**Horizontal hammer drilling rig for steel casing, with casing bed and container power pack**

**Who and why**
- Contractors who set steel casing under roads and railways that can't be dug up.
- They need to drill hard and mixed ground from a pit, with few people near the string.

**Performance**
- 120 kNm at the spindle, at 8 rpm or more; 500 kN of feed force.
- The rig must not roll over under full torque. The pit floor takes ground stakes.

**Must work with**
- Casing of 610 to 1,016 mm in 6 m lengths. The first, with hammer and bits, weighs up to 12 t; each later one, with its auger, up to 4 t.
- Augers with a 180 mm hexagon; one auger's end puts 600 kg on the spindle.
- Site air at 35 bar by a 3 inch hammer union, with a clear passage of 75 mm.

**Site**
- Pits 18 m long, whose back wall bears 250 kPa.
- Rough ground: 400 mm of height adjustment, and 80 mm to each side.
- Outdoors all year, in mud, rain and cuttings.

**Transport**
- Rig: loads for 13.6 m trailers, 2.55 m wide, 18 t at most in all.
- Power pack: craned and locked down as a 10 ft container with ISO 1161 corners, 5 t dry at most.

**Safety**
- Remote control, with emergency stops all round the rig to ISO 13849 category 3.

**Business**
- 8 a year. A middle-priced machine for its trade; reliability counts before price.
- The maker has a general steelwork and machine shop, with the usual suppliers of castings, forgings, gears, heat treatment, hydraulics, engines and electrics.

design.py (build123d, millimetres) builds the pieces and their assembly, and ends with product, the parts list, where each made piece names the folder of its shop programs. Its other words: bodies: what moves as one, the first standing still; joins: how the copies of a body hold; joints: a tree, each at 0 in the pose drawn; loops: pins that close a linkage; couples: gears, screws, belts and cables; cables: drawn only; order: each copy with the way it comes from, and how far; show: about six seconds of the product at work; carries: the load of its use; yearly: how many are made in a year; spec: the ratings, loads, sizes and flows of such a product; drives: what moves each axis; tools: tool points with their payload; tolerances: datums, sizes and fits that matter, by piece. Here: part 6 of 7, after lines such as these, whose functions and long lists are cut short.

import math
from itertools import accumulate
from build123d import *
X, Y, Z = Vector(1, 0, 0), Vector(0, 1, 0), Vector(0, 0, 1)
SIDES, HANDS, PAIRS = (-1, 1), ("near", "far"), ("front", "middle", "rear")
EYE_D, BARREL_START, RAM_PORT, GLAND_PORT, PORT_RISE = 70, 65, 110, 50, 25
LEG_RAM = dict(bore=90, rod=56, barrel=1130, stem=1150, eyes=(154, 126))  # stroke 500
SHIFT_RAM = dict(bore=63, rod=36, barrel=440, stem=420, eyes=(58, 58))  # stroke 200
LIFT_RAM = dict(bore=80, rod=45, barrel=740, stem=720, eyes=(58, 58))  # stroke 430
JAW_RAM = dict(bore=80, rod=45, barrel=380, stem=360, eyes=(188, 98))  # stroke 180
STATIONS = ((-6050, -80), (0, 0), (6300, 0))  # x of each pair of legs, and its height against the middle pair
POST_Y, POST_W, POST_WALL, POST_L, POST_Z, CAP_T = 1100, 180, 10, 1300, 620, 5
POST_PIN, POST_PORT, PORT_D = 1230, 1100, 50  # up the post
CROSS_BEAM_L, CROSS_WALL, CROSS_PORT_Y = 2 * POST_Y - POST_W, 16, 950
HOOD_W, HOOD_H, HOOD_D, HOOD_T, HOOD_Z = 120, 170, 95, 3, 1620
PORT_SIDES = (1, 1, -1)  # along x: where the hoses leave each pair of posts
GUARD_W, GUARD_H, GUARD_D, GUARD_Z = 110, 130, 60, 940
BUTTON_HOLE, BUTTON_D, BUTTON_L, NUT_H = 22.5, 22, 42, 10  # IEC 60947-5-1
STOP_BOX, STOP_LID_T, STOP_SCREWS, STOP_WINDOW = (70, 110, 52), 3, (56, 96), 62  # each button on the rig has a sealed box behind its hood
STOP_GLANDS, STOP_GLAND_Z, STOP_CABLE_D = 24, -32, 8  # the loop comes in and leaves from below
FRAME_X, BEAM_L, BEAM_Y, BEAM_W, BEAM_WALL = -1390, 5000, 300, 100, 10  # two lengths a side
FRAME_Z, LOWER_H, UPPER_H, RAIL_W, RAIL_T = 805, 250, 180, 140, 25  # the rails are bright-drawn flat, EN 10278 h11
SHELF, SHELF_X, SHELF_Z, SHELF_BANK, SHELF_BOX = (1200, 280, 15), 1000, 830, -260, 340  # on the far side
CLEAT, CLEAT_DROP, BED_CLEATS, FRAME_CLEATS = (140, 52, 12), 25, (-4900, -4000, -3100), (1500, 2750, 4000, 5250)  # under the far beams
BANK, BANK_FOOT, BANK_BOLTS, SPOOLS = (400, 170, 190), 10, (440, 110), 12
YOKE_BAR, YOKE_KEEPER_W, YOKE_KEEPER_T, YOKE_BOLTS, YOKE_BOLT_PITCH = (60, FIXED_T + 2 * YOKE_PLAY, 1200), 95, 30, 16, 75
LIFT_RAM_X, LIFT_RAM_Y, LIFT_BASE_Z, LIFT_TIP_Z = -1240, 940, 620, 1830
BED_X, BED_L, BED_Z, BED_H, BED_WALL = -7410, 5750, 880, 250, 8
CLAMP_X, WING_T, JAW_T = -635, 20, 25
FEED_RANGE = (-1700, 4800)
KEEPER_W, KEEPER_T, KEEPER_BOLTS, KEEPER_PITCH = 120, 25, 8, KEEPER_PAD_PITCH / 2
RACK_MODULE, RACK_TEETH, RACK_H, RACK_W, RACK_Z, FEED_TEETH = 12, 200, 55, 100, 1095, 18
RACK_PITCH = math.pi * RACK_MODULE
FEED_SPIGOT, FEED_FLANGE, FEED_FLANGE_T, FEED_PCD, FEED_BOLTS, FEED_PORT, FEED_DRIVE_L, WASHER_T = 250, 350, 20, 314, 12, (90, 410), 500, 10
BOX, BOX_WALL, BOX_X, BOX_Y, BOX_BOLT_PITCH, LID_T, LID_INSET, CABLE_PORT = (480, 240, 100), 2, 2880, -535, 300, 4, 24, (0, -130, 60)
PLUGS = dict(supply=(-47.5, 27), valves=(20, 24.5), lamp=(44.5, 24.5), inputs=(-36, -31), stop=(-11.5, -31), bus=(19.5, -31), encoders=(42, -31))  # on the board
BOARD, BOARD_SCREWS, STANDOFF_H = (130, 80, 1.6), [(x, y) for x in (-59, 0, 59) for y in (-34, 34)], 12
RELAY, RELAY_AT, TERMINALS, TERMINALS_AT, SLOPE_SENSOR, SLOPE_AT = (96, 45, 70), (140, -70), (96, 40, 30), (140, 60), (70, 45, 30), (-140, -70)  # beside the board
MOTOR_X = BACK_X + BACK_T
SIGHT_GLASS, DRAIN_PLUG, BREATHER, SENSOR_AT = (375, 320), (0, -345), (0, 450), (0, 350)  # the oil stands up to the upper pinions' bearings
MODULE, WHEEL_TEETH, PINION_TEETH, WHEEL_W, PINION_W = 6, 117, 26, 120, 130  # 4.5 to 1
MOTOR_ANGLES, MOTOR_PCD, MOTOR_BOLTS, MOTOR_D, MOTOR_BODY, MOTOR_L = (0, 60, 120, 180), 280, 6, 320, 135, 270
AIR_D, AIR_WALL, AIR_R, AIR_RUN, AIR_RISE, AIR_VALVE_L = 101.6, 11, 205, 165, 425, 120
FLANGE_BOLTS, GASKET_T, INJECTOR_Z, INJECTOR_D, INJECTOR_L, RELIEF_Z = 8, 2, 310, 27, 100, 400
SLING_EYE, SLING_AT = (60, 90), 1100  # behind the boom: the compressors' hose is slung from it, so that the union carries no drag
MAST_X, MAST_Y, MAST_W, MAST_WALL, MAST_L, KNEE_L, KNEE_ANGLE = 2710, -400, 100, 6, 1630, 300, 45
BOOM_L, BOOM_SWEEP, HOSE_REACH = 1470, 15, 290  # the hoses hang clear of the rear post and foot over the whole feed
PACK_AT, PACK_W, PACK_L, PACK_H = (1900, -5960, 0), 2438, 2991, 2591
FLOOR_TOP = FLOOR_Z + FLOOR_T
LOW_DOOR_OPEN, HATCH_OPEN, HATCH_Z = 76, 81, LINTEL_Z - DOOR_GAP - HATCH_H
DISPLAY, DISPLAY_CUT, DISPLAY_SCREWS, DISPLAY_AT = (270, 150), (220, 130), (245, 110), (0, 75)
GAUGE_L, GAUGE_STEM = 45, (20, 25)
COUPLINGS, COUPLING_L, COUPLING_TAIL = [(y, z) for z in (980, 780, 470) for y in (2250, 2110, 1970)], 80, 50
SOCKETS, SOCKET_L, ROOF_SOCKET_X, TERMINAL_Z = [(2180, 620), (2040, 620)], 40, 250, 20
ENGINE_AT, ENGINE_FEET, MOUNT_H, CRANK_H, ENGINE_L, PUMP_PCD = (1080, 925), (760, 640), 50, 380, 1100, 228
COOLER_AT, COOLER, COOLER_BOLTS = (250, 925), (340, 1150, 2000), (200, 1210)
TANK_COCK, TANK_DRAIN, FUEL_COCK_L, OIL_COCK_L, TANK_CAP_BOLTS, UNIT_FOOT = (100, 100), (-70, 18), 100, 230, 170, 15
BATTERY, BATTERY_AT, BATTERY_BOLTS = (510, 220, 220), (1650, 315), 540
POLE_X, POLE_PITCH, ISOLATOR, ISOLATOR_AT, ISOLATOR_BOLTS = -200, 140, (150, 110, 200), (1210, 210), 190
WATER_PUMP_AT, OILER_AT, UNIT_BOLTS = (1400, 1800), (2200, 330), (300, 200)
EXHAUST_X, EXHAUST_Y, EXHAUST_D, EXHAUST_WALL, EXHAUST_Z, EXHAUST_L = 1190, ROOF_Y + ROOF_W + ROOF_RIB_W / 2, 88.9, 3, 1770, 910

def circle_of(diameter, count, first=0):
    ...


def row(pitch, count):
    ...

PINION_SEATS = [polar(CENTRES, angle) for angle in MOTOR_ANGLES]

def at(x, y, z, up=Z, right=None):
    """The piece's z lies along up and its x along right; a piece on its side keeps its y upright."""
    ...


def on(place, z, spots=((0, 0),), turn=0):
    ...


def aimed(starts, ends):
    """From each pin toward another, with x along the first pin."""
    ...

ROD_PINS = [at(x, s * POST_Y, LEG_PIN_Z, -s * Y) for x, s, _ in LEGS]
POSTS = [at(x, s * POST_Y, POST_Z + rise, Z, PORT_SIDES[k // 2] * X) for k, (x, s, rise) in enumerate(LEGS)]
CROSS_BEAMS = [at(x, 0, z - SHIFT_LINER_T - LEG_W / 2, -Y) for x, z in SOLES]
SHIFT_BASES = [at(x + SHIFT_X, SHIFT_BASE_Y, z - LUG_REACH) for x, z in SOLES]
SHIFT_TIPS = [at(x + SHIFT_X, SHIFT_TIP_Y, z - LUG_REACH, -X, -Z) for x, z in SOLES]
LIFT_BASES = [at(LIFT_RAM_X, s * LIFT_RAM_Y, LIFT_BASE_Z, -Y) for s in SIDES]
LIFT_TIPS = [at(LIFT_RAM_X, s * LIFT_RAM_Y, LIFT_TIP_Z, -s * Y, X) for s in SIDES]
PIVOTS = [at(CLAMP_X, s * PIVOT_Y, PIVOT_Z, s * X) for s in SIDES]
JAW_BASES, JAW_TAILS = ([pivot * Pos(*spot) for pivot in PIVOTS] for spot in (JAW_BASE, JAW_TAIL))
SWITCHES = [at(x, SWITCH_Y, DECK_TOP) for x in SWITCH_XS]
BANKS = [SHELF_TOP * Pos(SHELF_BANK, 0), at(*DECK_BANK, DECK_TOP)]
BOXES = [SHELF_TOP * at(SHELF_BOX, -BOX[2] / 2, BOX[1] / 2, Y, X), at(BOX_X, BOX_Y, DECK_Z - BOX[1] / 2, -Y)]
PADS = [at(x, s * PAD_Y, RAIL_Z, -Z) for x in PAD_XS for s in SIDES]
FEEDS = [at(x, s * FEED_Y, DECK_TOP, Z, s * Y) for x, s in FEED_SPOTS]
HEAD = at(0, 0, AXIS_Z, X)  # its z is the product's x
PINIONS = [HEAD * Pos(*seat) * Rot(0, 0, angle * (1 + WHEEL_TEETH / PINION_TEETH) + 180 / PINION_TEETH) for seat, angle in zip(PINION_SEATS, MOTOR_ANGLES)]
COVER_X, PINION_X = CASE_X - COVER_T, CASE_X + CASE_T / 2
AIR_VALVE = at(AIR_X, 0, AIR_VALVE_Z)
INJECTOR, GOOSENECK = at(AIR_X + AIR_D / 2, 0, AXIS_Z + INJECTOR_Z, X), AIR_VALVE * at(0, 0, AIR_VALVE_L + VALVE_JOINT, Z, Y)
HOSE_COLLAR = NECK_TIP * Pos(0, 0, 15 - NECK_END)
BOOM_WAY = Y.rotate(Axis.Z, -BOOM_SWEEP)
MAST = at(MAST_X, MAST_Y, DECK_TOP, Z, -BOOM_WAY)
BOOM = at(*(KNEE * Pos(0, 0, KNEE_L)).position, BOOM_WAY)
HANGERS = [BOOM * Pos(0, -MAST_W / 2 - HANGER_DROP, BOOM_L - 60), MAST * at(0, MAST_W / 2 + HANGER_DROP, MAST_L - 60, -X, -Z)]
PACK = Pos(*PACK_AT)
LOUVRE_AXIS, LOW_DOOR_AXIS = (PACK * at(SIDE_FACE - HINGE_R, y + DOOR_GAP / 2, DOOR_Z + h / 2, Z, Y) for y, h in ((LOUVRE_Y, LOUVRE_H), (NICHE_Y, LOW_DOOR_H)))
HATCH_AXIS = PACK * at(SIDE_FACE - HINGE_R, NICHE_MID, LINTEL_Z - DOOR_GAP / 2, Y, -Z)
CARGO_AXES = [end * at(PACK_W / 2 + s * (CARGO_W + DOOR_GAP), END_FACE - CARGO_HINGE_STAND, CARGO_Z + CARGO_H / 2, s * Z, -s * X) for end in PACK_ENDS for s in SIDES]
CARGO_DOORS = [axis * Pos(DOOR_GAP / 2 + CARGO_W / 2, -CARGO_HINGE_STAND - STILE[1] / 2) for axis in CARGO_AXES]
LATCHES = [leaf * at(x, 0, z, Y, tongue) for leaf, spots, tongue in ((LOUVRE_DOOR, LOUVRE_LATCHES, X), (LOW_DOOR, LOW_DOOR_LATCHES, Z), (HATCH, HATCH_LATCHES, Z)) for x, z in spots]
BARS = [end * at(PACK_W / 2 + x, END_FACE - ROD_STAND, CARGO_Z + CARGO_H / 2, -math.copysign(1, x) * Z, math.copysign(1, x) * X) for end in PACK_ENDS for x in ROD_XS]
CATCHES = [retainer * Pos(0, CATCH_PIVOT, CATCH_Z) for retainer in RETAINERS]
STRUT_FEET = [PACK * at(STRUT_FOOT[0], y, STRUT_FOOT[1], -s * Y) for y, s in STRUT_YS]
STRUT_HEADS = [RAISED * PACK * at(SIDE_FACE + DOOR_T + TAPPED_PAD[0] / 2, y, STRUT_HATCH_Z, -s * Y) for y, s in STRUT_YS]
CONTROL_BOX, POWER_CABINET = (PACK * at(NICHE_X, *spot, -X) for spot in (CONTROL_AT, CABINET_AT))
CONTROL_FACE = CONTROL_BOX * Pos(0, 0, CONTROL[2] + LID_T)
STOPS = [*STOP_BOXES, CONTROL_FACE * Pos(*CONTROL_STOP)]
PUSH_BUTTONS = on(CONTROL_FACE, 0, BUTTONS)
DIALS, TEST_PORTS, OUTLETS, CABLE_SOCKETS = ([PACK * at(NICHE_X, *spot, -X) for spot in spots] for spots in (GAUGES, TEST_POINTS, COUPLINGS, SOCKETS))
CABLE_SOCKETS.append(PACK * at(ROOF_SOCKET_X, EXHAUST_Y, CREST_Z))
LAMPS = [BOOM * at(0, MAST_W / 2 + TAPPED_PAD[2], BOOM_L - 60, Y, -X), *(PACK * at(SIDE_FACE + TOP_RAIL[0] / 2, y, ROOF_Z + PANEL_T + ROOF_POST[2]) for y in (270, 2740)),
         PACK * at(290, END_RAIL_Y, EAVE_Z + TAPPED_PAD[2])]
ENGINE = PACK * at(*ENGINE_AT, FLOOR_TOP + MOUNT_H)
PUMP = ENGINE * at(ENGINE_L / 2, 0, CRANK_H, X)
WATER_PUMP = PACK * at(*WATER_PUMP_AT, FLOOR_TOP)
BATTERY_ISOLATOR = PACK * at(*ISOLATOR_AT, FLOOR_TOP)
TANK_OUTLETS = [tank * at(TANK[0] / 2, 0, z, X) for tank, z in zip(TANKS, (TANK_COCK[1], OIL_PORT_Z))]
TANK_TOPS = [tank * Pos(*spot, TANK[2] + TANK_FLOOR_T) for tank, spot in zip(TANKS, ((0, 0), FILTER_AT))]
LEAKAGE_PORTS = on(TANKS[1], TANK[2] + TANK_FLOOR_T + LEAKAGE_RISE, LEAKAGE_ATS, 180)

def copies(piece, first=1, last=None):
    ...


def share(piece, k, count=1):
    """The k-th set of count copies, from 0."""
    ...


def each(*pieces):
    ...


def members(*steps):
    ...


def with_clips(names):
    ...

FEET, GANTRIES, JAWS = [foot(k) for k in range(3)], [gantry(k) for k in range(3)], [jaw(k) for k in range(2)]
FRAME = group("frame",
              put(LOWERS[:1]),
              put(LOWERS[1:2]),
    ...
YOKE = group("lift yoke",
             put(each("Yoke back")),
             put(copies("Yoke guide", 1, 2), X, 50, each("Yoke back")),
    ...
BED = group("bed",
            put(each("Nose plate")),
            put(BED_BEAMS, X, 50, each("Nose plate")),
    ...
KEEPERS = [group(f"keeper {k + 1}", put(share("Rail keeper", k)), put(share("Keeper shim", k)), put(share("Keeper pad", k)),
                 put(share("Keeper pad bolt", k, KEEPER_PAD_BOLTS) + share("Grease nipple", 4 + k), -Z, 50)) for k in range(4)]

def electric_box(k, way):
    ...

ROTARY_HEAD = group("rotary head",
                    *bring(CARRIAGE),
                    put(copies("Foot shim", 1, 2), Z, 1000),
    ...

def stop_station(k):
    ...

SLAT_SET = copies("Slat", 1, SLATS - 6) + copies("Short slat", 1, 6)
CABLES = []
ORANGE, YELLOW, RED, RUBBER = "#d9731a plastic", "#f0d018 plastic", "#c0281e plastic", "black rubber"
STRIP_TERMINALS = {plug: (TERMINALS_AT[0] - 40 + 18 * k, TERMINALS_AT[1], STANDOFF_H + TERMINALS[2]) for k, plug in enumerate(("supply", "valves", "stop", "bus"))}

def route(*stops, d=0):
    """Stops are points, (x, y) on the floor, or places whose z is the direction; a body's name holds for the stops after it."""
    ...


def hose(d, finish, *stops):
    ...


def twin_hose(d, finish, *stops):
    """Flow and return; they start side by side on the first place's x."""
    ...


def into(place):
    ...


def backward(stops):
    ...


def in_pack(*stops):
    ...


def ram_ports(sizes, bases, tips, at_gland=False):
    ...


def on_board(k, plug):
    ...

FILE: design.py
def from_box(k, plug):
    """From the terminal strip, or else from a plug on the board, out through the box's gland."""
    x, y, z = STRIP_TERMINALS.get(plug) or (*PLUGS[plug], STANDOFF_H + BOARD[2])
    a, b = circle_of(36, len(PLUGS))[list(PLUGS).index(plug)]
    if k < len(BOXES):
        stops = [at(x + 40, y / 2, BOX[2] - 22, X), at(BOX[0] / 2 - 15, a, BOX[2] / 2 + b, X), at(BOX[0] / 2 + 20, a, BOX[2] / 2 + b, X)]
    else:
        port = Vector(CABLE_PORT[0] + a, CABLE_PORT[1] + b)
        stops = [at((x + port.X) / 2, (y + port.Y) / 2, 85, (port - (x, y)).normalized()), at(port.X, port.Y, 25, -Z), at(port.X, port.Y, -12, -Z)]
    return [[*BOXES, CONTROL_BOX][k] * stop for stop in (at(x, y, z), *stops)]


def from_bank(k):
    """From a port of the frame's valve bank, round the shelf and under the frame."""
    x, tier = BANKS[0].position.X + row(48, 8)[k % 8], 50 * (k // 8)
    return ["frame", at(x, BANKS[0].position.Y + BANK[1] / 2, SHELF_Z + 50 + tier, Y), at(x, 770 + tier, 770, -Z), at(x, 650, 660 - tier, -Y)]


def under_bed(y):
    return [at(x, y, BED_Z - CLEAT_DROP, -X) for x in (-2800, -4950)]


def from_deck(x, y, up=Z):
    """A port on the deck's valve bank."""
    return BANKS[1] * at(x, y, BANK[2] - 60 if up == Z else 60, up)


def from_cabinet(k):
    x, y = circle_of(40, 9)[k]
    return [POWER_CABINET * at(CABLE_PORT[0] + x, CABLE_PORT[1] + y, z, -Z) for z in (TERMINAL_Z, -12)]


def at_stop(k, side):
    """Up through one gland of a stop button's box, to its contact block."""
    return [STOPS[k] * at(side * x, -y, STOP_GLAND_Z, Y) for x, y in ((STOP_GLANDS / 2, HOOD_H / 2 + 20), (STOP_GLANDS / 2, STOP_BOX[1] / 2 - 8), (5, 10))]


def up_to_stop(k, lane=0):
    """Along a gantry and up its near post."""
    (x, rise), out = STATIONS[k], -PORT_SIDES[k]
    return [at(x + 320 * out, -650, 620 + rise, -Y), at(x + 100 * out, lane - 1020, 1000 + rise), *at_stop(2 * k, out if lane else -out)]


def out_of_niche(start):
    x, y, z = start.position
    return [start, (x - 330, y + 60, 0.8 * z), (x - 680, y + 300, 0.35 * z)]


def over_boom(lane, x, z, loop):
    """Spare length beside the rig, then up through both hangers and round to the back of the head."""
    across = BOOM_WAY.cross(Z)
    tip, mast = (hanger.position + across * x + Z * z for hanger in HANGERS)
    top, low = tip + BOOM_WAY * (HOSE_REACH + z / 2) + across * 2 * x, tip + BOOM_WAY * (HOSE_REACH - z / 2) + across * 2 * x
    return [(3000, 1650 + lane), (5900, 1950 + lane), (6250 + lane, 1770), (5850, 1570 - 0.7 * lane), (4600, 1570 - 0.7 * lane), "carriage", at(low.X, low.Y, 700), at(top.X, top.Y, 2600),
            at(*tip, -BOOM_WAY), (tip + mast) / 2 + Z * 15, at(*mast, -BOOM_WAY), (2950 + loop / 2, -760, 2830), (3100 + loop, -720, 2520), (2980 + 0.8 * loop, -680, 2250), (2900, -420, 2170 + z), (2870 + x, 60, 2130 + z)]


def trailing_cable(k, body, *stops):
    """From the power pack to a box on the rig; its sheath ends in the gland."""
    gland, *inside = backward(from_box(k, "supply"))
    hose(20, ORANGE, *stops, gland, inside[0])
    hose(10, RUBBER, body, *inside)


# From the power pack to the rig
FLOOR_WAYS = [[(1800, -2300), (1700, -1700), (2110, -630), (2330, 380)], [(1380, -2830), (1150, -2000), (2140, -210), (2420, 800)], [(1150, -2900), (1000, -2000), (1420, -100), (1900, 1000)],
              [(1060, -2930), (910, -2000), (1320, -20), (1800, 1070)], [(960, -3150), (700, -2220), (600, -860)], [(900, -3200), (640, -2220), (540, -860)],
              [(1310, -2850), (1230, -2000), (1750, -300), (2120, 850)], [(1190, -2950), (860, -2050), (1240, 40), (1720, 1130)]]
for n, (k, d, x, z, loop) in enumerate(((0, 45, -26, -42, 110), (1, 45, 26, -42, 330), (2, 32, -36, 12, 0), (3, 32, 36, 12, 220), (6, 20, 36, 55, 280), (7, 28, -38, 55, 55))):
    port, boom = into(from_deck(55 * n - 50, 68)), over_boom(50 * n, x, z, loop)
    end = [*boom, port * Pos(0, 0, -300), port] if k < 7 else [*boom[:-2], (3000, -340, 2080), into(INJECTOR * Pos(0, 0, INJECTOR_L))]
    run = route(*out_of_niche(OUTLETS[k] * Pos(0, 0, COUPLING_L)), *FLOOR_WAYS[k], *end, d=d)
    CABLES += [{"d": d, "finish": finish, "through": part} for finish, part in ((ORANGE, run[:14]), (YELLOW, run[13:]))]  # a spiral guard from the boom on
for k, coil in ((4, 1000), (5, 1250)):
    port = from_bank(10 + k)[1]
    hose(32, ORANGE, *out_of_niche(OUTLETS[k] * Pos(0, 0, COUPLING_L)), *FLOOR_WAYS[k], *[(1560 + x, 500 + y) for x, y in circle_of(coil, 5, -110)[:4]],
         "frame", at(port.position.X, 900, 600), into(port))
trailing_cable(1, "carriage", *out_of_niche(CABLE_SOCKETS[0] * Pos(0, 0, SOCKET_L)), (1240, -2850), (1070, -2000), (1520, -150), (2000, 950), *over_boom(290, 0, 45, 160),
               (3100, 60, 1950), at(3110, -380, 1560, -Z), at(3230, -560, 1380, -Y), at(3290, -690, 1270, -Z))
trailing_cable(0, "frame", *out_of_niche(CABLE_SOCKETS[1] * Pos(0, 0, SOCKET_L)), (1010, -3050), (800, -2100), (800, -500), (600, 1300), (-1190, 2190), (-2750, 2290), (-3200, 1750), (-2900, 990), (-2320, 1260),
               (-2060, 1920), (-2360, 2130), (-2240, 1670), (-1720, 1470), (-990, 1540), (1200, 1400), "frame", at(1750, 750, 600))
for centre, radius, way in ((Vector(3110, -745, 2760), 92, Vector(0.6, 0.1, -0.8)), (HANGERS[0].position - BOOM_WAY * 300, 84, BOOM_WAY)):  # ties round the hoses
    hose(12, RUBBER, "carriage", *(at(*centre, way.normalized()) * Rot(0, 0, turn) * at(radius, 0, 0, Y) for turn in range(0, 361, 90)))

# On the frame
LEG_PORTS = [post * at(LEG_RAM["bore"] / 2 + PORT_RISE, 0, POST_PORT, -X) for post in POSTS]
UP_POSTS = [[post * at(x, 0, z - POST_Z) for x, z in ((120, GUARD_Z - GUARD_H), (120, GUARD_Z + GUARD_H), (165, 1625))] for post in POSTS]
SLACK = {(0, 1): [(370, 980, 1020), (295, 980, 1145), (220, 980, 1060), (230, 980, 740), (180, 1040, 640)],  # loops at the front posts
         (0, 0): [(300, -760, 500), (0, -880, 500), (-140, -900, 600), (-180, -900, 770), (-60, -900, 990), (200, -820, 960)]}
for n, s in enumerate((1, 0, -1)):  # far leg, side shift, near leg
    lane, beam = 200 - 30 * n, 380 - 30 * n
    trunks = ([*from_bank(8 + n), at(300, lane, 500, -X), at(-1000, lane, 480, -X), "bed", at(-1620, lane, 490, -X), (-1860, lane, 700), at(-2150, lane, BED_Z - 60, -X), *under_bed(beam)],
              from_bank((0, 5, 6)[n])[:3 + (s < 1)],
              [*from_bank(13 - n), at(1300, beam, FRAME_Z - CLEAT_DROP, X), at(5400, beam, FRAME_Z - CLEAT_DROP, X), at(5850 if s else 6150, lane, 540, X)])
    for k, ((x, rise), trunk) in enumerate(zip(STATIONS, trunks)):
        across = [at(x + 300 * PORT_SIDES[k], s * 700, 570 + rise, s * Y)] if s and (k, s) != (1, 1) else []
        slack = [(x + aside, y, z) for aside, y, z in SLACK.get((k, s), [])]
        end = [*across, *slack, *UP_POSTS[2 * k + (s > 0)], LEG_PORTS[2 * k + (s > 0)]] if s else [at(x + 500, -350, 620 + rise, -Y), *slack, ram_ports(SHIFT_RAM, SHIFT_BASES, SHIFT_TIPS)[k]]
        hose(24, YELLOW, *trunk, f"{PAIRS[k]} gantry", *end)
for k, (s, hand) in enumerate(zip(SIDES, HANDS)):
    hose(24, YELLOW, *from_bank(3 - k), at(300, 300 + 30 * k, 520, -X), at(-250, 300 + 30 * k, 520, -X), (-800, s * 560, 560), "bed", (-1040, s * 920, 660), (-860, s * 1080, 890), (-700, s * 1120, 690),
         (-820, s * 1140, 460), (-1000, s * 1100, 670), at(-1070, s * LIFT_RAM_Y, 1200), ram_ports(LIFT_RAM, LIFT_BASES, LIFT_TIPS, True)[k])
    hose(24, YELLOW, *from_bank(4 - 3 * k), at(300, 100 + 300 * k, 545, -X), at(-200, 100 + 300 * k, 545, -X), at(-430, s * 700, 590, s * Y), at(-430, s * 1075, 950), at(-430, s * 1075, 1580),
         at(CLAMP_X + 102, s * 1075, 1685, -X), at(CLAMP_X, s * 1075, 1580, -Z), at(CLAMP_X, s * 1075, 1420, -Z), f"{hand} clamp barrel", ram_ports(JAW_RAM, JAW_BASES, JAW_TAILS, True)[k])
for k, plug in enumerate(("valves", "encoders")):
    hose(8, RUBBER, "frame", *from_box(0, plug), at(1680, 640, 1000, Y), at(1560, 730, 1000 + 15 * k, -X), at(1000, 730, 1000 + 15 * k, -X), BANKS[0] * at(183, 45, 160 + 15 * k, -Y))
for k, (x, rise) in enumerate(STATIONS):  # from each near stop button through the cross beam to the far one
    beam = CROSS_BEAMS[k].position.Z
    hose(8, RUBBER, f"{PAIRS[k]} gantry", *backward(up_to_stop(k, 10)[1:]), at(x, -CROSS_PORT_Y, beam + 100, -Z), at(x, -CROSS_PORT_Y, beam + 45, -Z), at(x, -850, beam - 50, Y), at(x, 850, beam - 50, Y),
         at(x, CROSS_PORT_Y, beam + 45), at(x, CROSS_PORT_Y, beam + 100), at(x + 100, 1020, 1100 + rise), at(x + 110, 1200, 1330 + rise), *at_stop(2 * k + 1, -1))
for way in ([at(1500, 250, FRAME_Z - CLEAT_DROP - 40, -X), at(700, 250, FRAME_Z - 6, -X), at(200, 250, 540, -X), at(-150, 250, 540, -X),
             "middle gantry", at(-320, 650, 620, Y), at(-130, 1020, 1100), at(-130, 1200, 1330), *at_stop(3, 1)],
            [at(2300, BEAM_Y, FRAME_Z - CLEAT_DROP, X), at(5400, BEAM_Y, FRAME_Z - CLEAT_DROP, X), at(6150, 100, 540, X), at(6500, 50, 540, X), "rear gantry", *up_to_stop(2)]):
    hose(8, RUBBER, "frame", *from_box(0, "stop"), at(1700, 520, 870, -Z), at(1780, 350, 760, -Y), *way)
hose(8, RUBBER, "middle gantry", *backward(at_stop(2, 1)), at(-110, -1130, 900, -Z), (-300, -900, 600), "frame", at(-900, -800, 650, -X), at(-1080, -820, 1000), *at_stop(6, 1))
hose(8, RUBBER, "frame", *backward(at_stop(6, -1)), at(-1140, -1010, 1000, -Z), at(-1130, -700, 750, -Z), "bed", at(-1450, -250, 505, -X), at(-1650, -250, 505, -X), (-1860, -250, 720),
     at(-2150, -250, BED_Z - 30, -X), *under_bed(BEAM_Y), *(at(STATIONS[0][0] + x, -250, 460, -X) for x in (200, -150)), "front gantry", *up_to_stop(0))

# On the carriage
MOTOR_WAYS = [[from_deck(-150, 65)], [from_deck(-150, -65), (2530, 310, 1850)], [from_deck(-BANK[0] / 2, -42, -X), at(2440, 240, 1400, -Y), (2460, -80, 1480), at(2500, -200, 1780)],
              [from_deck(-BANK[0] / 2, 42, -X), at(2330, 240, 1350, -Y), (2400, -250, 1370), (2450, -440, 1580)]]
for way, motor in zip(MOTOR_WAYS, on(HEAD, MOTOR_X + MOTOR_L, PINION_SEATS, 180)):
    twin_hose(28, ORANGE, *way, motor)
END_CAPS = [cap.position for cap in on(HEAD, MOTOR_X + MOTOR_L - 30, PINION_SEATS)]
for a, b in zip(END_CAPS, END_CAPS[1:]):  # leakage
    way = (b - a).normalized()
    hose(12, RUBBER, "carriage", at(*a + 90 * way, way), at(*b - 90 * way, way))
hose(12, RUBBER, "carriage", at(*END_CAPS[0] - 90 * Z, -Z), BANKS[1] * at(-BANK[0] / 2, 0, 110, X))
FEED_WAYS = [[from_deck(60, -65), (2950, 310, 1670)], [from_deck(-10, -65)], [from_deck(BANK[0] / 2, 40, X), (3250, 470, 1480), (3420, 300, 1680)], [from_deck(170, -65), (3090, 400, 1660)]]
for way, feed in zip(FEED_WAYS, FEEDS):
    twin_hose(18, ORANGE, *way, at(*feed.position + (0, *FEED_PORT), -Y))
hose(20, YELLOW, "carriage", from_deck(-80, -65), (2700, 310, 1850), (2760, 100, 2180), (2790, -180, 2330), (2680, -300, 2400), AIR_VALVE * at(0, -205, AIR_VALVE_L / 2, Y))
for s in SIDES:  # a wire rope ties the hose collar back to the air valve
    hose(8, "zinc steel", "carriage", AIR_VALVE * at(s * 70, 0, AIR_VALVE_L / 2, s * X), AIR_VALVE * at(s * 150, -s * 60, 200), AIR_VALVE * at(s * 75, 0, 600), HOSE_COLLAR * at(0, -s * (AIR_D / 2 + 5), 0))
for plug, way in (("valves", [(2830, -340, 1480), (2600, -100, 1520), at(2500, 330, 1470, Y), BANKS[1] * at(-BANK[0] / 2 + 2, 0, 160, X)]),
                  ("inputs", [(2800, -300, 1500), (2420, -120, 1900), at(2280, 0, 2040, -X), HEAD * at(*SENSOR_AT, MOTOR_X + 30, -Z)]),
                  *(("inputs", [(2800, -500, 1400), (2600, -480, 1420), switch * at(0, 0, 20, -Z)]) for switch in SWITCHES),
                  ("lamp", [MAST * at(-30, 57, 300), MAST * at(-30, 57, MAST_L - 30), BOOM * at(-57, 0, 60), BOOM * at(-57, 55, SLING_AT - 100), LAMPS[0] * at(0, -65, 85, Y)]),
                  *(("encoders", [at(3200, -330, 1450, Y), at(3200, -150, 1780), feed * at(0, 0, FEED_DRIVE_L, -Z)]) for feed in FEEDS)):
    lane = 10 * list(PLUGS).index(plug)
    hose(7, RUBBER, "carriage", *from_box(1, plug), at(3220 + lane, -670, 1270), at(3150 + lane, -560, 1350, Y - X), *way)

# In the power pack
TAILS = [outlet * Pos(0, 0, -COUPLING_TAIL) for outlet in OUTLETS]
for k, (d, x, z) in {0: (45, 1800, 705), 2: (32, 2080, 680), 4: (32, 2140, 680)}.items():
    y, height = COUPLINGS[k]
    hose(d, RUBBER, *in_pack(at(x, ENGINE_AT[1], z), (x - 200, 1400, 1100), (1100, y - 150, height + 60)), TAILS[k])
COOLER_FACE = COOLER_AT[0] + COOLER[0] / 2
for k, d, x, z in ((1, 45, 850, 880), (3, 32, 800, 520), (5, 32, 700, 640)):
    hose(d, RUBBER, into(TAILS[k]), *in_pack(at(x, (COUPLINGS[k][0] + 1440) / 2, (COUPLINGS[k][1] + z) / 2, -Y), at(COOLER_FACE, 1440, z, -X)))
hose(63, RUBBER, *in_pack(at(COOLER_FACE, 1440, 1950, X), (1500, 1650, 1900)), TANK_TOPS[1] * at(67, 0, 70, -X))
hose(20, RUBBER, into(TAILS[6]), *in_pack((800, 2220, 700), (1450, 2200, 1550)), LEAKAGE_PORTS[0])
hose(25, RUBBER, PUMP * at(92, 0, 340, X), *in_pack((2050, 1400, 950), (2000, 1850, 1480)), LEAKAGE_PORTS[1])
hose(120, RUBBER, TANK_OUTLETS[1] * Pos(0, 0, OIL_COCK_L), PUMP * at(92, 0, 240, -X))
hose(12, RUBBER, TANK_OUTLETS[0] * Pos(0, 0, FUEL_COCK_L), *in_pack(at(1450, 2450, 250, -Y), (1300, 2230, 220), (950, 1900, 220)), ENGINE * at(-200, 220, 330, -Y))
hose(10, RUBBER, ENGINE * at(-140, 220, 330, Y), *in_pack((930, 1800, 800), (890, 2230, 1380)), TANK_TOPS[0] * at(0, -40, 50, Y))
hose(20, RUBBER, PUMP * at(80, 0, 480, X), *in_pack((2000, 1400, 280)), WATER_PUMP * at(240, -60, 110, Y))
hose(20, RUBBER, WATER_PUMP * at(240, 0, 170), *in_pack((1350, 1600, 720), at(COOLER_FACE, 1440, 760, -X)))
hose(32, RUBBER, into(TAILS[8]), *in_pack((900, 2100, 470), (1230, 2170, 320)), WATER_PUMP * at(-70, 160, 110, -Y))
hose(28, RUBBER, WATER_PUMP * at(70, 160, 110, Y), *in_pack((1380, 2210, 420), (900, 2170, 550)), TAILS[7])
hose(8, RUBBER, *in_pack(at(OILER_AT[0], OILER_AT[1] + 150, 300, Y), (2000, 1200, 200), (1700, 1600, 400)), WATER_PUMP * at(70, 130, 140, -Z))
hose(76, RUBBER, ENGINE * at(EXHAUST_X - ENGINE_AT[0], EXHAUST_Y - ENGINE_AT[1] + 95, 865, Y), *in_pack((1040, 1540, 1350), at(COOLER_FACE, 1400, 1680, -X)))  # charge air
hose(76, RUBBER, *in_pack(at(COOLER_FACE, 450, 1680, X), (900, 400, 1330)), ENGINE * at(0, -170, 760, Y))
hose(50, RUBBER, ENGINE * at(-330, -55, 970), *in_pack(at(COOLER_FACE, ENGINE_AT[1] - 250, 1680, -X)))
hose(50, RUBBER, ENGINE * at(-280, 142, 150, Y), *in_pack(at(COOLER_FACE, 1400, 345, -X)))
for k, dial in enumerate(DIALS):
    hose(5, RUBBER, dial * at(0, 0, -GAUGE_L - GAUGE_STEM[1], -Z), *in_pack((1300, 1750, 1250 + 10 * k)), PUMP * at(60, 115, 160 + 40 * k, -X))

for port, dial in zip(TEST_PORTS, DIALS[2:]):  # each is teed to a gauge
    hose(5, RUBBER, port * at(0, 0, -BUTTON_L, -Z), dial * at(0, -6, -GAUGE_L - GAUGE_STEM[1]))
POLES = [PACK * at(BATTERY_AT[0] + POLE_X, BATTERY_AT[1] - y - pole, FLOOR_TOP + BATTERY[2] + 20) for y in row(BATTERY[1] + 20, 2) for pole in row(POLE_PITCH, 2)]
STUDS = on(BATTERY_ISOLATOR, ISOLATOR[2], [(x, 0) for x in row(45, 3)])
STARTER = ENGINE * at(290, 320, CRANK_H - 20, -Y)
hose(12, RUBBER, POLES[0], ENGINE * at(300, -220, 400, Y))
hose(12, RUBBER, POLES[1], *in_pack(at(BATTERY_AT[0] + POLE_X, BATTERY_AT[1], 440, -Y)), into(POLES[2]))
hose(12, RED, POLES[3], *in_pack(at(1350, 170, 470, -X)), into(STUDS[2]))
hose(12, RED, STUDS[1], *in_pack(at(1210, 380, 300, -Z), at(1210, 600, 165, Y), at(1210, 1250, 165, Y), at(1300, 1420, 400)), STARTER)
hose(12, RED, *from_cabinet(0), *in_pack(at(430, 2450, 880, -Y), at(440, 2330, 560, -Y), (800, 2000, 250), at(1165, 1250, 165, -Y), at(1165, 600, 165, -Y), at(1165, 380, 300)), into(STUDS[0]))
hose(12, RED, ENGINE * at(-220, 280, CRANK_H + 180, X), ENGINE * at(150, 450, CRANK_H + 20, X), STARTER)
for k, (d, end) in enumerate(((7, STARTER), (10, ENGINE * at(0, 220, 300, -Y)), (12, ENGINE * at(-80, 220, 400, -Y))), 1):  # start signal, engine control with its stop, and earth
    hose(d, RUBBER, *from_cabinet(k), *in_pack(at(430, 2450, 880 - 14 * k, -Y), at(440, 2330, 560 - 14 * k, -Y), (1150, 1850, 540 - 14 * k)), end)
for k, socket in enumerate(CABLE_SOCKETS[:2], 4):
    hose(12, RUBBER, *from_cabinet(k), *in_pack(at(440, 2450, 870, -Y), at(450, 2290, 760, -Y), at(500, socket.position.Y - PACK_AT[1], 690, -Z)), socket * Pos(0, 0, -BUTTON_L))
hose(7, RUBBER, *from_cabinet(6), *in_pack(at(450, 2560, 1100), at(450, 2560, 1330)), TANK_TOPS[0] * at(-40, 0, 50, X))
hose(7, RUBBER, TANK_TOPS[0] * at(40, 0, 50, X), *in_pack((1300, 2560, 1400), (1850, 2565, 1400)), TANK_TOPS[1] * at(0, -67, 70, Y))
hose(12, RUBBER, *from_cabinet(7), *in_pack(at(430, 2530, 1050), at(430, 2530, 1600)), *backward(from_box(2, "supply")))
hose(8, RUBBER, *from_cabinet(8), *in_pack(at(430, 2600, 1050), at(430, 2600, 2200), at(400, 2300, 2480, -Y), at(380, 1600, 2430, -Y)), CABLE_SOCKETS[2] * Pos(0, 0, -BUTTON_L))
hose(8, RUBBER, *from_box(2, "valves"), *in_pack((900, 2200, 1600), (1900, 1300, 1100)), PUMP * at(0, 92, 90, -Y))
hose(7, RUBBER, *from_box(2, "valves"), *in_pack((900, 2210, 1590), (1350, 1850, 900)), WATER_PUMP * at(0, 0, 190, -Z))
hose(7, RUBBER, *from_box(2, "valves"), *in_pack((900, 2190, 1610), (1950, 1300, 1150), at(*OILER_AT, FLOOR_TOP + 770, -Z)))
for lamp in LAMPS[1:]:
    x, y, z = lamp.position
    s = math.copysign(1, y - CABLE_SOCKETS[2].position.Y)
    hose(7, RUBBER, CABLE_SOCKETS[2] * at(0, 16 * s, SOCKET_L / 2, s * Y), at(x, y - 300 * s, z - 10, s * Y), at(x, y - 11 * s, z + 25, s * Y))
for start, part in ((on_board(2, "encoders"), CONTROL_FACE * Pos(*DISPLAY_AT)), (from_box(2, "stop")[0], STOPS[7]), *((on_board(2, "inputs"), button) for button in PUSH_BUTTONS[5:])):
    hose(3, RUBBER, start, part * Pos(0, 0, -BUTTON_L))
for k, button in enumerate(PUSH_BUTTONS[:5]):  # the upper row works the display's own inputs
    hose(3, RUBBER, CONTROL_FACE * Pos(*DISPLAY_AT) * at(40 * k - 80, -40, -BUTTON_L, -Z), button * Pos(0, 0, -BUTTON_L))

# In each box the terminal strip is wired to the board's plugs and to the safety relay
for k, (body, box) in enumerate(zip(("frame", "carriage", "ground"), (*BOXES, CONTROL_BOX))):
    for plug in STRIP_TERMINALS:
        hose(3, RUBBER, body, from_box(k, plug)[0], into(on_board(k, plug)))
    for plug, x in (("valves", -20), ("stop", 20)):
        hose(5, RUBBER, body, from_box(k, plug)[0], box * at(RELAY_AT[0] + x, RELAY_AT[1] + RELAY[1] / 2, RELAY[2], -Y))
hose(5, RUBBER, "frame", from_box(0, "bus")[0], BOXES[0] * at(0, 0, 80, -X), BOXES[0] * at(*SLOPE_AT, STANDOFF_H + SLOPE_SENSOR[2], -Z))

# Bodies, joints and drives


def slide(name, base, moves, place, way, travel, **more):
    return {"name": name, "type": "slide", "on": base, "moves": moves, "at": place.position, "axis": way, "range": travel, **more}


def hinge(name, base, moves, place, **more):
    return {"name": name, "type": "hinge", "on": base, "moves": moves, "at": place.position, "axis": place.z_axis.direction, **more}


def straps(k):
    return (share("Beam strap", k, 2) + share("Strap shim", k, 4) + share("Strap bolt", k, 8) + share("Shift liner", k, 2) + share("Shift liner", 3 + k, 2)
            + share("Shift cylinder rod", k) + with_clips(share("Lug pin", 3 + k)))


def shares(pieces, k):
    return [name for piece in pieces for name in share(piece, k)]


def thrust(sizes, pulling=False):
    """Of one cylinder, in newtons."""
    return round(AUXILIARY_BAR / 10 * math.pi / 4 * (sizes["bore"] ** 2 - pulling * sizes["rod"] ** 2), -3)


TORQUE, FEED_FORCE, AIR_BAR, AUXILIARY_BAR = 120000, 500000, 35, 250
LEG_RANGE, SHIFT_RANGE, JAW_STROKE = (-300, 200), (-100, 100), 170
BODIES = {"ground": []}  # the middle foot and the power pack, which stand apart on the same floor
for k, pair in enumerate(PAIRS):
    BODIES[f"{pair} foot" if pair != "middle" else "ground"] = members(FEET[k]) + share("Leg cylinder rod", k, 2) + with_clips(share("Leg pin", k, 2))
    BODIES[f"{pair} gantry"] = members(GANTRIES[k], *stop_station(2 * k), *stop_station(2 * k + 1)) + share("Leg cylinder", k, 2) + share("Shift cylinder", k) + with_clips(share("Post pin", k, 2) + share("Lug pin", k))
BODIES["frame"] = (members(FRAME, *electric_box(0, Y), *stop_station(6)) + straps(1) + straps(2) + each("Valve bank", "Valve cover", "Electric box") + copies("Valve bolt", 1, 4) + copies("Valve cover bolt", 1, 4)
                   + copies("Box bolt", 5, 6) + copies("Buffer", 1, 4) + copies("Lift cylinder rod", 1, 2) + with_clips(copies("Lug pin", 9, 10) + copies("Wing pin", 1, 4)))
BODIES["bed"] = (members(YOKE, BED) + straps(0) + copies("Yoke liner", 1, 2) + copies("Yoke keeper", 1, 2) + copies("Yoke bolt", 1, 2 * YOKE_BOLTS) + copies("Lift cylinder", 1, 2)
                 + with_clips(copies("Lug pin", 7, 8) + copies("Bed pin", 1, 4)))
BODIES["spindle"] = (each("Spindle", "Main wheel", "Thrust collar", "Thrust bearing shaft ring", "Bearing spacer", "Rear bearing inner", "Front bearing cone", "Lock nut", "Wear sleeve", "Drive sub", "Spindle saver")
                     + [name for piece in ("Sub pin", "Sub screw", "Auger pin", "Spring cotter") for name in copies(piece, 1, 2)])
for k in range(4):
    BODIES[f"head pinion {k + 1}"] = shares(["Head pinion", "Rotation motor shaft", "Pinion bearing inner"], k) + share("Pinion bearing inner", 4 + k)
    BODIES[f"feed pinion {k + 1}"] = shares(["Feed drive shaft", "Feed pinion", "Pinion retainer", "Retainer bolt"], k)
    BODIES[f"cargo door {k + 1}"] = (share("Door stile", k, 2) + share("Door rail", k, 2) + share("Door skin", k, 2) + share("Bar bracket", k, 4) + share("Handle retainer", k, 2) + share("Stile seal", k)
                                     + share("Cargo hinge blade", k, 4))
    BODIES.update({f"{piece.lower()} {n + 1}": share(piece, n) for piece in ("Locking bar", "Handle catch") for n in (2 * k, 2 * k + 1)})
BODIES["carriage"] = [name for name in members(ROTARY_HEAD) if not any(name in body for body in BODIES.values())] + members(*KEEPERS) + copies("Keeper bolt", 1, 4 * KEEPER_BOLTS)
for k, hand in enumerate(HANDS):
    BODIES.update({f"{hand} jaw": members(JAWS[k]) + with_clips(share("Leg pin", 6 + k)), f"{hand} clamp barrel": share("Clamp cylinder", k), f"{hand} clamp rod": share("Clamp cylinder rod", k),
                   f"{hand} gas tube": share("Gas spring tube", k), f"{hand} gas rod": share("Gas spring rod", k)})
BODIES["louvre door"] = each("Louvre door") + SLAT_SET + copies("Hinge door leaf", 1, 5) + copies("Latch dish", 1, 2) + copies("Latch cup", 1, 2)
BODIES["low door"] = each("Low door") + copies("Hinge door leaf", 6, 7) + copies("Latch dish", 3) + copies("Latch cup", 3)
BODIES["hatch"] = each("Hatch") + copies("Hinge door leaf", 8, 10) + copies("Latch dish", 4, 5) + copies("Latch cup", 4, 5) + copies("Hatch rib", 1, 2) + copies("Shoulder screw", 3, 4)
BODIES.update({f"latch {k + 1}": shares(["Latch handle", "Latch pawl"], k) for k in range(len(LATCHES))})

# Each leg axis counts its extension, and each side shift the frame's travel toward +y.
# The two legs of a pair have a valve each; a foot pitches on its pins, rolls in their slots and yaws in the side shift's play. Here a pair is one straight axis
JOINTS = [slide("middle legs", "ground", "middle gantry", ROD_PINS[2], Z, LEG_RANGE),
          slide("middle shift", "middle gantry", "frame", SHIFT_TIPS[1], Y, SHIFT_RANGE),
          slide("rear shift", "frame", "rear gantry", SHIFT_TIPS[2], -Y, SHIFT_RANGE),
          slide("rear legs", "rear gantry", "rear foot", ROD_PINS[4], -Z, LEG_RANGE),
          slide("bed lift", "frame", "bed", LIFT_TIPS[0], Z, (-50, 380)),
          slide("front shift", "bed", "front gantry", SHIFT_TIPS[0], -Y, SHIFT_RANGE),
          slide("front legs", "front gantry", "front foot", ROD_PINS[0], -Z, [end - STATIONS[0][1] for end in LEG_RANGE]),
          slide("feed", "frame", "carriage", PADS[0], X, FEED_RANGE),
          hinge("spindle", "carriage", "spindle", HEAD * Pos(0, 0, PINION_X)),
          *(hinge(f"head pinion {k + 1}", "carriage", f"head pinion {k + 1}", PINIONS[k] * Pos(0, 0, PINION_X)) for k in range(4)),
          *(hinge(f"feed pinion {k + 1}", "carriage", f"feed pinion {k + 1}", FEEDS[k]) for k in range(4)),
          hinge("louvre door", "ground", "louvre door", LOUVRE_AXIS, range=(0, 180), after={"latch 1": 90, "latch 2": 90}),
          hinge("low door", "ground", "low door", LOW_DOOR_AXIS, range=(-LOW_DOOR_OPEN, 180 - LOW_DOOR_OPEN)),
          hinge("hatch", "ground", "hatch", HATCH_AXIS, range=(-HATCH_OPEN, 0), holds_by=each("Gas spring tube", "Gas spring rod")),
          *(hinge(f"latch {k + 1}", leaf, f"latch {k + 1}", LATCHES[k], holds_by=shares(["Latch dish", "Latch handle"], k))  # its quarter-turn stops lie inside it
            for k, leaf in enumerate(["louvre door"] * 2 + ["low door"] + ["hatch"] * 2))]
for k, hand in enumerate(HANDS):
    JOINTS += [hinge(f"{hand} jaw", "frame", f"{hand} jaw", PIVOTS[k]),
               hinge(f"{hand} clamp barrel", "frame", f"{hand} clamp barrel", JAW_BASES[k]),
               slide(f"{hand} clamp", f"{hand} clamp barrel", f"{hand} clamp rod", JAW_BASES[k], aimed(JAW_BASES, JAW_TAILS)[k].z_axis.direction, (-JAW_STROKE, 0)),
               hinge(f"{hand} gas rod", "ground", f"{hand} gas rod", STRUT_FEET[k]),
               {"name": f"{hand} gas spring", "type": "slide", "on": f"{hand} gas rod", "moves": f"{hand} gas tube", "at": STRUT_FEET[k].position, "axis": aimed(STRUT_FEET, STRUT_HEADS)[k].z_axis.direction}]
for k in range(len(CARGO_DOORS)):
    leaf, (bars, catches) = f"cargo door {k + 1}", ([f"{name} {2 * k + n}" for n in (1, 2)] for name in ("locking bar", "handle catch"))
    JOINTS.append(hinge(leaf, "ground", leaf, CARGO_AXES[k], range=(0, 180), after=dict.fromkeys(catches, 180) | dict.fromkeys(bars, 90)))
    for n, (bar, catch) in enumerate(zip(bars, catches)):
        JOINTS += [hinge(catch, leaf, catch, CATCHES[2 * k + n], holds_by="hand"),
                   hinge(bar, leaf, bar, BARS[2 * k + n], range=(0, 176 if n == k % 2 else 180), after={catch: 180}, holds_by=shares(["Handle catch", "Locking bar"], 2 * k + n))]
LOOPS = [{"between": between, "at": place.position, "axis": place.z_axis.direction} for k, hand in enumerate(HANDS)
         for between, place in (([f"{hand} clamp rod", f"{hand} jaw"], JAW_TAILS[k]), ([f"{hand} gas tube", "hatch"], STRUT_HEADS[k]))]
COUPLES = [*({"follows": f"head pinion {k + 1}", "drive": "spindle", "ratio": -WHEEL_TEETH / PINION_TEETH, "between": share("Head pinion", k) + each("Main wheel")} for k in range(4)),
           *({"follows": f"feed pinion {k + 1}", "drive": "feed", "ratio": SIDES[k % 2] * 360 / (FEED_TEETH * RACK_PITCH), "between": share("Feed pinion", k) + share("Rack", k % 2)} for k in range(4))]


def ram_drive(joint, name, k, force, speed):
    """Pilot-operated check valves hold a cylinder where it stops."""
    return {"joint": joint, "by": shares([name, name + " rod"], k), "rated": force, "peak": force, "speed": speed, "brake": True}


# Where two cylinders or four motors share an axis, "by" names the first, and the rating is that of all
DRIVES = [*(ram_drive(f"{pair} legs", "Leg cylinder", 2 * k, 2 * thrust(LEG_RAM), 25) for k, pair in enumerate(PAIRS)),
          *(ram_drive(f"{pair} shift", "Shift cylinder", k, thrust(SHIFT_RAM, True), 20) for k, pair in enumerate(PAIRS)),
          ram_drive("bed lift", "Lift cylinder", 0, 2 * thrust(LIFT_RAM, True), 25),
          *(ram_drive(f"{hand} clamp", "Clamp cylinder", k, thrust(JAW_RAM), 45) for k, hand in enumerate(HANDS)),
          {"joint": "feed", "by": each("Feed drive", "Feed drive shaft"), "rated": FEED_FORCE, "peak": FEED_FORCE, "speed": 100, "brake": True},  # 4 x 13.5 kNm at a radius of 108; guide friction takes up to an eighth, and a port relief valve halves it backward
          {"joint": "spindle", "by": each("Rotation motor", "Rotation motor shaft"), "rated": TORQUE, "peak": 138000, "speed": 60, "brake": False}]  # 4 x 1.6 L x 4.5 at 300 and 345 bar


# Pieces


def made(material, finish, *names):
    return {name: {"folder": name.lower().replace(" ", "_"), "material": material, "finish": finish} for name in names}


def bought(what, finish, material="steel", **kilograms):
    return {name.replace("_", " "): {"bought": what, "finish": finish, "material": material, "grams": round(1000 * kg)} for name, kg in kilograms.items()}


def standard(what, *names):
    return {name: {"bought": what} for name in names}


def threads(piece, male, d, pitch, places, length):
    """Each runs down its place's z."""
    PIECES[piece].setdefault("threads", []).extend({"male": male, "d": d, "pitch": pitch, "from": place.position, "to": (place * Pos(0, 0, -length)).position} for place in places)


WHITE, BLACK, GREY, ZINC = "white paint", "black paint", "light grey paint", "zinc steel"
PIECES = {
    **made("structural steel S355", WHITE, "Foot", "Foot plate", "Inner leg", "Post", "Post cap", "Cross beam", "Shift lug", "Sole plate", "Sole gusset", "Beam strap", "Lower beam", "Upper beam", "Rail",
           "Beam lug", "Shift block", "Rack packing", "Tail gusset", "Nose flange", "Skirt flange", "Hook flange", "Lashing lug", "Saddle bearer", "Casing saddle",
           "Cross member", "Tail plate", "End stop", "Valve shelf", "Fixed yoke plate", "Fixed horn liner", "Yoke closer", "Yoke sill", "Yoke ledge", "Yoke web", "Yoke tie",
           "Hose cleat", "Lift lug", "Console rack", "Yoke face", "Yoke back", "Lift horn liner",
           "Yoke side", "Yoke guide", "Lift arm", "Yoke ear", "Bed beam", "Bed rail", "Bed rib", "Hook plate", "Bed skirt", "Bed pocket", "Nose plate", "Clamp wing", "Wing closer", "Jaw plate",
           "Jaw back", "Jaw hub", "Deck", "Guide bar", "Box fender", "Head brace", "Keel", "Mast", "Mast knee", "Boom", "Boom head", "Hose hanger",
           "Gear case", "Back plate", "Case cover", "Head cheek", "Seal carrier", "Bearing housing", "Air swivel", "Swivel flange", "Air flange", "Tapped pad", "Spring foot", "Hatch rib",
           "Horn web", "Yoke heel", "Switch flag", "Rest arm", "Rest bearer", "Guide block", "Head seat", "Air pipe", "Air stay", "Stay cap", "Sling eye"),
    **made("mild steel S235", WHITE, "Stop hood", "Hose guard", "Cooler baffle", "Valve cover", "Motor hood", "Pillar", "Side sill", "Fork tube", "End rail", "Top rail", "Floor", "Jamb", "Door stop",
           "Roof rib", "Rib end", "Roof post", "Exhaust upstand", "Roof strip", "Side panel", "Niche panel", "Louvre door", "Slat", "Short slat", "Low door", "Hatch", "Door stile", "Door rail", "Door skin"),
    **made("mild steel S235", GREY, "Tank floor", "Tank front", "Tank back", "Tank lid", "Oil tank front", "Oil tank lid", "Tank baffle", "Leakage pipe", "Cleaning ring", "Cleaning cover"),
    **made("structural steel S355", BLACK, "Gooseneck", "Neck sleeve", "Air reducer"),
    **made("mild steel S235", BLACK, "Hose collar"),
    **made("structural steel S355", ZINC, "Pinion retainer", "Guide shim", "Keeper shim", "Foot shim", "Strap shim"),
    **made("wear steel 450 HB", WHITE, "Yoke keeper", "Rail keeper"),
    **made("alloy steel 42CrMo4", ZINC, "Lug pin", "Leg pin", "Post pin", "Foot pin", "Wing pin", "Bed pin", "Sub pin", "Auger pin"),
    **made("alloy steel 42CrMo4", "steel", "Spindle", "Thrust collar", "Bearing spacer", "Bearing shim", "Spindle saver", "Jaw shoe"),
    **made("alloy steel 42CrMo4", WHITE, "Drive sub"),
    **made("case-hardening steel 16MnCr5", "steel", "Main wheel", "Head pinion", "Wear sleeve"),
    **made("phosphor bronze", "bronze", "Slide pad", "Side pad", "Keeper pad", "Shift liner", "Yoke liner"),
    **made("acetal (POM)", "black plastic", "Leg pad"),
    **made("rubber NBR", "black rubber", "Rail wiper", "Cleaning gasket"),
    **made("stainless steel 304", "stainless steel", "Exhaust pipe", "Exhaust collar", "Rain skirt", "Wiper strip"),
    **made("FR4", "green plastic", "Control board"),
    **standard("ISO4017 M20x35", "Retainer bolt"),  # from M12 up all bolts are of class 10.9
    **standard("ISO4017 M24x60", "Keeper bolt", "Foot bolt"),
    **standard("ISO4017 M24x80", "Strap bolt"),
    **standard("ISO4017 M24x90", "Seat bolt"),
    **standard("ISO7089 M24", "Seat washer"),
    **standard("ISO4017 M24x100", "Yoke bolt"),
    **standard("ISO4017 M20x45", "Saddle bolt", "Stay bolt"),
    **standard("ISO4017 M12x20", "Pocket bolt"),
    **standard("ISO4017 M20x60", "Pump bolt"),
    **standard("ISO4017 M20x90", "Cover bolt", "Housing bolt"),
    **standard("ISO4017 M16x40", "Feed drive bolt"),
    **standard("ISO4017 M16x30", "Stay cap bolt"),
    **standard("ISO4017 M16x60", "Carrier bolt"),
    **standard("ISO4017 M10x25", "Cradle bolt", "Valve bolt", "Hood bolt", "Box bolt", "Engine bolt", "Floor bolt", "Tank bolt"),
    **standard("ISO4017 M10x20", "Tank foot bolt", "Collar bolt", "Cleaning cover bolt"),
    **standard("ISO4017 M10x16", "Valve cover bolt"),
    **standard("ISO4017 M10x40", "Deck box bolt", "Keeper pad bolt"),
    **standard("ISO4017 M10x80", "Side pad bolt"),
    **standard("ISO4762 M16x160", "Motor screw"),
    **standard("ISO4762 M16x45", "Air valve screw", "Shoe screw"),
    **standard("ISO4762 M12x35", "Swivel screw", "Flange screw"),
    **standard("ISO4762 M6x16", "Lid screw", "Display screw"),
    **standard("ISO4762 M5x16", "Post screw", "Stop box screw", "Wiper screw"),
    **standard("ISO4762 M3x8", "Board screw", "Relay screw"),
    **standard("ISO4017 M10x35", "Pad screw"),
    **standard("ISO4026 M12x20", "Sub screw"),
    **standard("ISO2338 25x100", "Dowel"),  # m6 in H7, drawn at its nominal size
    **bought("shoulder screw ISO 7379 12 x 12, M10", ZINC, Shoulder_screw=0.035),
    **bought("wrapped bronze bush 40 x 44 x 50", "bronze", "bronze", Hub_bush=0.1),
    **bought("circlip DIN 471 40 x 1.75", "blackened steel", "spring steel", Circlip=0.007),
    **bought("circlip DIN 471 60 x 2", "blackened steel", "spring steel", Bed_circlip=0.013),
    **bought("spring cotter, 4 mm wire, for a 40 mm pin", ZINC, "spring steel", Spring_cotter=0.017),
    **bought("shim ring DIN 988 40 x 50 x 2.5", ZINC, Pin_shim=0.014),
    **bought("shim ring DIN 988 60 x 75 x 2.5", ZINC, Bed_pin_shim=0.03),
    **bought("grease nipple DIN 71412 A, M10 x 1.5", ZINC, Grease_nipple=0.007),
    **bought("hydraulic cylinder 90/56 x 500, 250 bar, with check valves and linear encoder", WHITE, Leg_cylinder=38, Leg_cylinder_rod=25),
    **bought("hydraulic cylinder 63/36 x 200, 250 bar, with spherical eyes, check valves and linear encoder", WHITE, Shift_cylinder=10, Shift_cylinder_rod=4.5),
    **bought("hydraulic cylinder 80/45 x 430, 250 bar, with check valves and linear encoder", WHITE, Lift_cylinder=22, Lift_cylinder_rod=10),
    **bought("hydraulic cylinder 80/45 x 180, 250 bar, with check valves and linear encoder", WHITE, Clamp_cylinder=15, Clamp_cylinder_rod=6.5),
    **bought("planetary gearbox 13.5 kNm, flange 350, with eccentric spigot, hydraulic motor, spring brake and encoder", WHITE, Feed_drive=135, Feed_drive_shaft=16),
    **bought("weld-on rack in four matched lengths, module 12, 100 wide, hardened teeth", "steel", Rack=246),  # drawn as one length
    **bought("rack pinion, module 12, 18 teeth, case-hardened, splined bore", "steel", Feed_pinion=24),
    **bought("radial piston hydraulic motor 1600 cm3/rev, 7900 Nm at 345 bar", BLACK, Rotation_motor=92, Rotation_motor_shaft=25),
    **bought("taper roller bearing 32944, 220 x 300 x 51", "steel", Front_bearing_cone=6, Front_bearing_cup=4),
    **bought("spherical roller thrust bearing 29240, 200 x 280 x 48", "steel", Thrust_bearing_shaft_ring=5.5, Thrust_bearing_housing_ring=3.2),
    **bought("cylindrical roller bearing NU 1032 C3, 160 x 240 x 38", "steel", Rear_bearing_inner=2.7, Rear_bearing_outer=3.3),
    **bought("cylindrical roller bearing NJ 1022 C4, 110 x 170 x 28", "steel", Pinion_bearing_inner=1, Pinion_bearing_outer=1.3),
    **bought("self-locking shaft nut M150 x 2", "steel", Lock_nut=2),
    **bought("radial shaft seal 210 x 240 x 15", "black rubber", "rubber NBR", Front_seal=0.3),
    **bought("radial shaft seal 140 x 170 x 15", "black rubber", "rubber NBR", Rear_seal=0.2),
    **bought("rotary pressure seal 140 x 170 x 30, FKM with PTFE lip and back-up ring, 63 bar", "black rubber", "rubber FKM", Air_packing=0.4),
    **bought("venting wafer ball valve DN 80 PN 40, opened by oil and shut by springs", ZINC, Air_valve=24),
    **bought("weld-end safety valve DN 20, set to 40 bar", ZINC, Safety_valve=1.6),
    **bought("weld-on hammer union 3 inch (88.9 x 5.5), figure 200, threaded half", BLACK, Hose_union=3),
    **bought("aramid fibre gasket 2 mm, full face, DN 80 PN 40", "#3c6e50 plastic", "fibre", Valve_gasket=0.08),  # the screws squeeze these by a tenth; drawn at full thickness
    **bought("aramid fibre gasket 2 mm, 150 x 230, eight holes", "#3c6e50 plastic", "fibre", Swivel_gasket=0.08),
    **bought("weld-end check valve DN 20 PN 63, metal seat", WHITE, Injection_valve=0.8),
    **bought("lifting eye bolt M24, grade 8, 8 t in line", ZINC, Lifting_eye=0.9),
    **bought("oil sight glass M24 x 1.5", ZINC, Sight_glass=0.1),
    **bought("magnetic drain plug M24 x 1.5", ZINC, Drain_plug=0.15),
    **bought("filler and breather plug M24 x 1.5", ZINC, Breather=0.1),
    **bought("inductive gear tooth encoder M12 x 1, 24 V", "stainless steel", Speed_sensor=0.1),
    **bought("inductive limit switch M18 x 1 with lock nut, range 8, normally closed, 24 V, IP68", "stainless steel", Limit_switch=0.15),
    **bought("rubber buffer 40 x 40 with stud M10 x 25", "black rubber", "rubber EPDM", Buffer=0.08),
    **bought("load-sensing proportional valve bank, CAN, 24 V 3 A, with relief valves and pressure sensors", BLACK, Valve_bank=60),  # the deck's has fewer and larger spools than the frame's; drawn alike
    **bought("steel enclosure IP66, 480 x 240 x 100, with gland and vent", WHITE, Electric_box=4.5),
    **bought("enclosure lid with gasket, 480 x 240", WHITE, Electric_box_lid=2),
    **bought("steel enclosure IP66, 420 x 420 x 145, with gland and vent", GREY, Control_box=7),
    **bought("enclosure lid with gasket, 420 x 420, punched", GREY, Control_lid=2.5),
    **bought("vented cabinet with gland, main switch, fuses, charger and radio receiver with two stop contacts, 24 V", GREY, Power_cabinet=28),
    **bought("radio console with six proportional levers, mode switch and emergency stop", "black plastic", "PA6", Radio_console=2.5),
    **bought("wall cradle for the radio console", "black plastic", "PA6", Console_cradle=1.2),
    **bought("safety relay 24 V 6 A, two channels with short-circuit watch, force-guided contacts, PL e", "#f0d018 plastic", "PA6", Safety_relay=0.35),
    **bought("terminal strip, 24 poles, 24 V 16 A", "grey plastic", "PA6", Terminal_strip=0.15),
    **bought("two-axis slope sensor, CAN, 24 V", "black plastic", "PA6", Slope_sensor=0.12),
    **bought("7 inch CAN display and controller, 24 V 10 W", "black plastic", "PC", Display=1.2),
    **bought("push button 22 mm, 24 V", "black plastic", "PA6", Push_button=0.04),
    **bought("emergency stop button 22 mm, two channels, 24 V, IP66", "#c0281e plastic", "PA6", Stop_button=0.07),
    **bought("die-cast button box IP66, 70 x 110 x 52, with two strain-relief glands and a blanking plug", GREY, "aluminium", Stop_box=0.25),
    **bought("button box lid with gasket, 70 x 110, one hole 22.5", GREY, "aluminium", Stop_box_lid=0.06),
    **bought("LED work light 24 V 40 W", "dark grey paint", "aluminium", Work_light=0.9),
    **bought("container corner fitting ISO 1161, right-hand", WHITE, "cast steel", Corner_fitting=11),
    **bought("container corner fitting ISO 1161, left-hand", WHITE, "cast steel", Left_corner_fitting=11),
    **bought("pressed container roof panel, 2 mm weathering steel", WHITE, Roof_panel=31),
    **bought("weld-on butt hinge 80", GREY, Hinge_frame_leaf=0.23, Hinge_door_leaf=0.17),
    **bought("weld-on container door hinge 80, pin 30 off the face", GREY, Cargo_hinge_lug=0.5, Cargo_hinge_blade=0.45),
    **bought("dished door latch with friction spring", BLACK, Latch_dish=0.4, Latch_handle=0.2),
    **bought("backing cup M30 for the door latch", ZINC, Latch_cup=0.2),
    **bought("self-locking pawl M12 for the door latch", ZINC, Latch_pawl=0.16),
    **bought("gas spring 14/28, stroke 200, 1500 N", BLACK, Gas_spring_tube=0.45, Gas_spring_rod=0.45),
    **bought("container locking bar 34 with cams, handle and bearing brackets", ZINC, Locking_bar=8, Bar_bracket=0.6),
    **bought("weld-on cam keeper", GREY, Cam_keeper=0.7),
    **bought("weld-on handle retainer with swivel catch and padlock eye", ZINC, Handle_retainer=0.55, Handle_catch=0.12),
    **bought("EPDM sponge door seal 25 x 7, 2114 long", "black rubber", "rubber EPDM", Door_seal=0.25),
    **bought("EPDM sponge door seal 25 x 7, 2318 long", "black rubber", "rubber EPDM", Stile_seal=0.27),
    **bought("pressure gauge 100 mm, 400 bar, back stem M20 x 1.5", "stainless steel", Gauge=0.8),
    **bought("panel mounting cup for a 100 mm gauge", "black plastic", "PA6", Gauge_cup=0.16),
    **bought("screw-to-connect quick coupling DN 32, 420 bar, bulkhead socket with hose plug", ZINC, Quick_coupling=1.9),
    **bought("screw-to-connect quick coupling DN 32, 420 bar, bulkhead plug with hose socket", ZINC, Return_coupling=1.9),
    **bought("flat-face quick coupling ISO 16028 size 19, 350 bar, bulkhead socket with hose plug", ZINC, Supply_coupling=1.1),
    **bought("flat-face quick coupling ISO 16028 size 19, 350 bar, bulkhead plug with hose socket", ZINC, Small_return_coupling=1.1),
    **bought("flat-face quick coupling ISO 16028 size 12, bulkhead plug with hose socket", ZINC, Leakage_coupling=0.45),
    **bought("water quick coupling ISO 7241 B size 20, 100 bar, bulkhead socket with hose plug", "stainless steel", Water_coupling=0.8),
    **bought("claw coupling 1 inch for site water, 10 bar, bulkhead half with hose half", "brass", "brass", Claw_coupling=0.8),
    **bought("bulkhead pressure test point with cap, 630 bar, M22 x 1.5", "blackened steel", Test_point=0.2),
    **bought("bulkhead lock nut M48 x 2", ZINC, Coupling_nut=0.14),
    **bought("bulkhead lock nut M36 x 2", ZINC, Small_coupling_nut=0.09),
    **bought("keyed bulkhead socket with plug, 12 poles, 24 V 13 A, IP67", "black plastic", "PA6", Cable_socket=0.06),
    **bought("lock nut M22 x 1.5", ZINC, Button_nut=0.02),
    **bought("rubber engine mount 100 x 50, M10", "black rubber", "rubber NBR", Engine_mount=0.8),
    **bought("diesel engine 180 kW at 2000 rpm with turbocharger, air cleaner, guarded fan, starter and 24 V 100 A alternator", "dark grey paint", "cast iron", Engine=720),
    **bought("tandem open-circuit axial piston pump, 165 cm3 345 bar and 71 cm3 250 bar, with CAN pressure, flow and power control", BLACK, "cast iron", Hydraulic_pump=135),
    **bought("exhaust silencer with insulating jacket", "stainless steel", Silencer=35),
    **bought("exhaust bellows 89 x 150", "stainless steel", Exhaust_bellows=0.8),
    **bought("exhaust pipe clip 89 x 90", "stainless steel", Exhaust_clip=0.7),
    **bought("exhaust rain cap with pipe clip", ZINC, Rain_cap=0.8),
    **bought("combined cooler for water, charge air and oil (45 kW, 450 L/min), with fan shroud", BLACK, "aluminium", Cooler=190),
    **bought("lead-acid starter battery 12 V 180 Ah with hold-down and pole covers", "black plastic", "PP", Battery=45),
    **bought("battery isolator 24 V with fuses of 400 A and 100 A", "black plastic", "PA6", Battery_isolator=2),
    **bought("triplex water pump 90 L/min 50 bar with hydraulic motor and 24 V CAN flow valve", "#28508c paint", Water_pump=45),
    **bought("hammer oiler 40 L with CAN dosing pump 24 V", GREY, Hammer_oiler=30),
    **bought("tank-top return filter with breather, level and temperature sensor", BLACK, "aluminium", Return_filter=9),
    **bought("fuel filler with strainer and level sender", BLACK, Fuel_filler=2),
    **bought("weld-end ball valve DN 100", GREY, Oil_cock=11),
    **bought("suction strainer DN 100, 250 um, 600 L/min, with bypass, screwed on a weld-on socket", "stainless steel", Suction_strainer=2.5),
    **bought("fuel cock with hose tail, on a weld-on flange", GREY, Fuel_cock=1.1),
    **bought("weld-end ball valve DN 20 with plug", GREY, Drain_cock=0.4),
}
for piece in ("Circlip", "Bed circlip", "Spring cotter"):
    PIECES[piece]["flexible"] = True
PIECES["Drive sub"]["inside"] = "steel"
HERE = Pos()
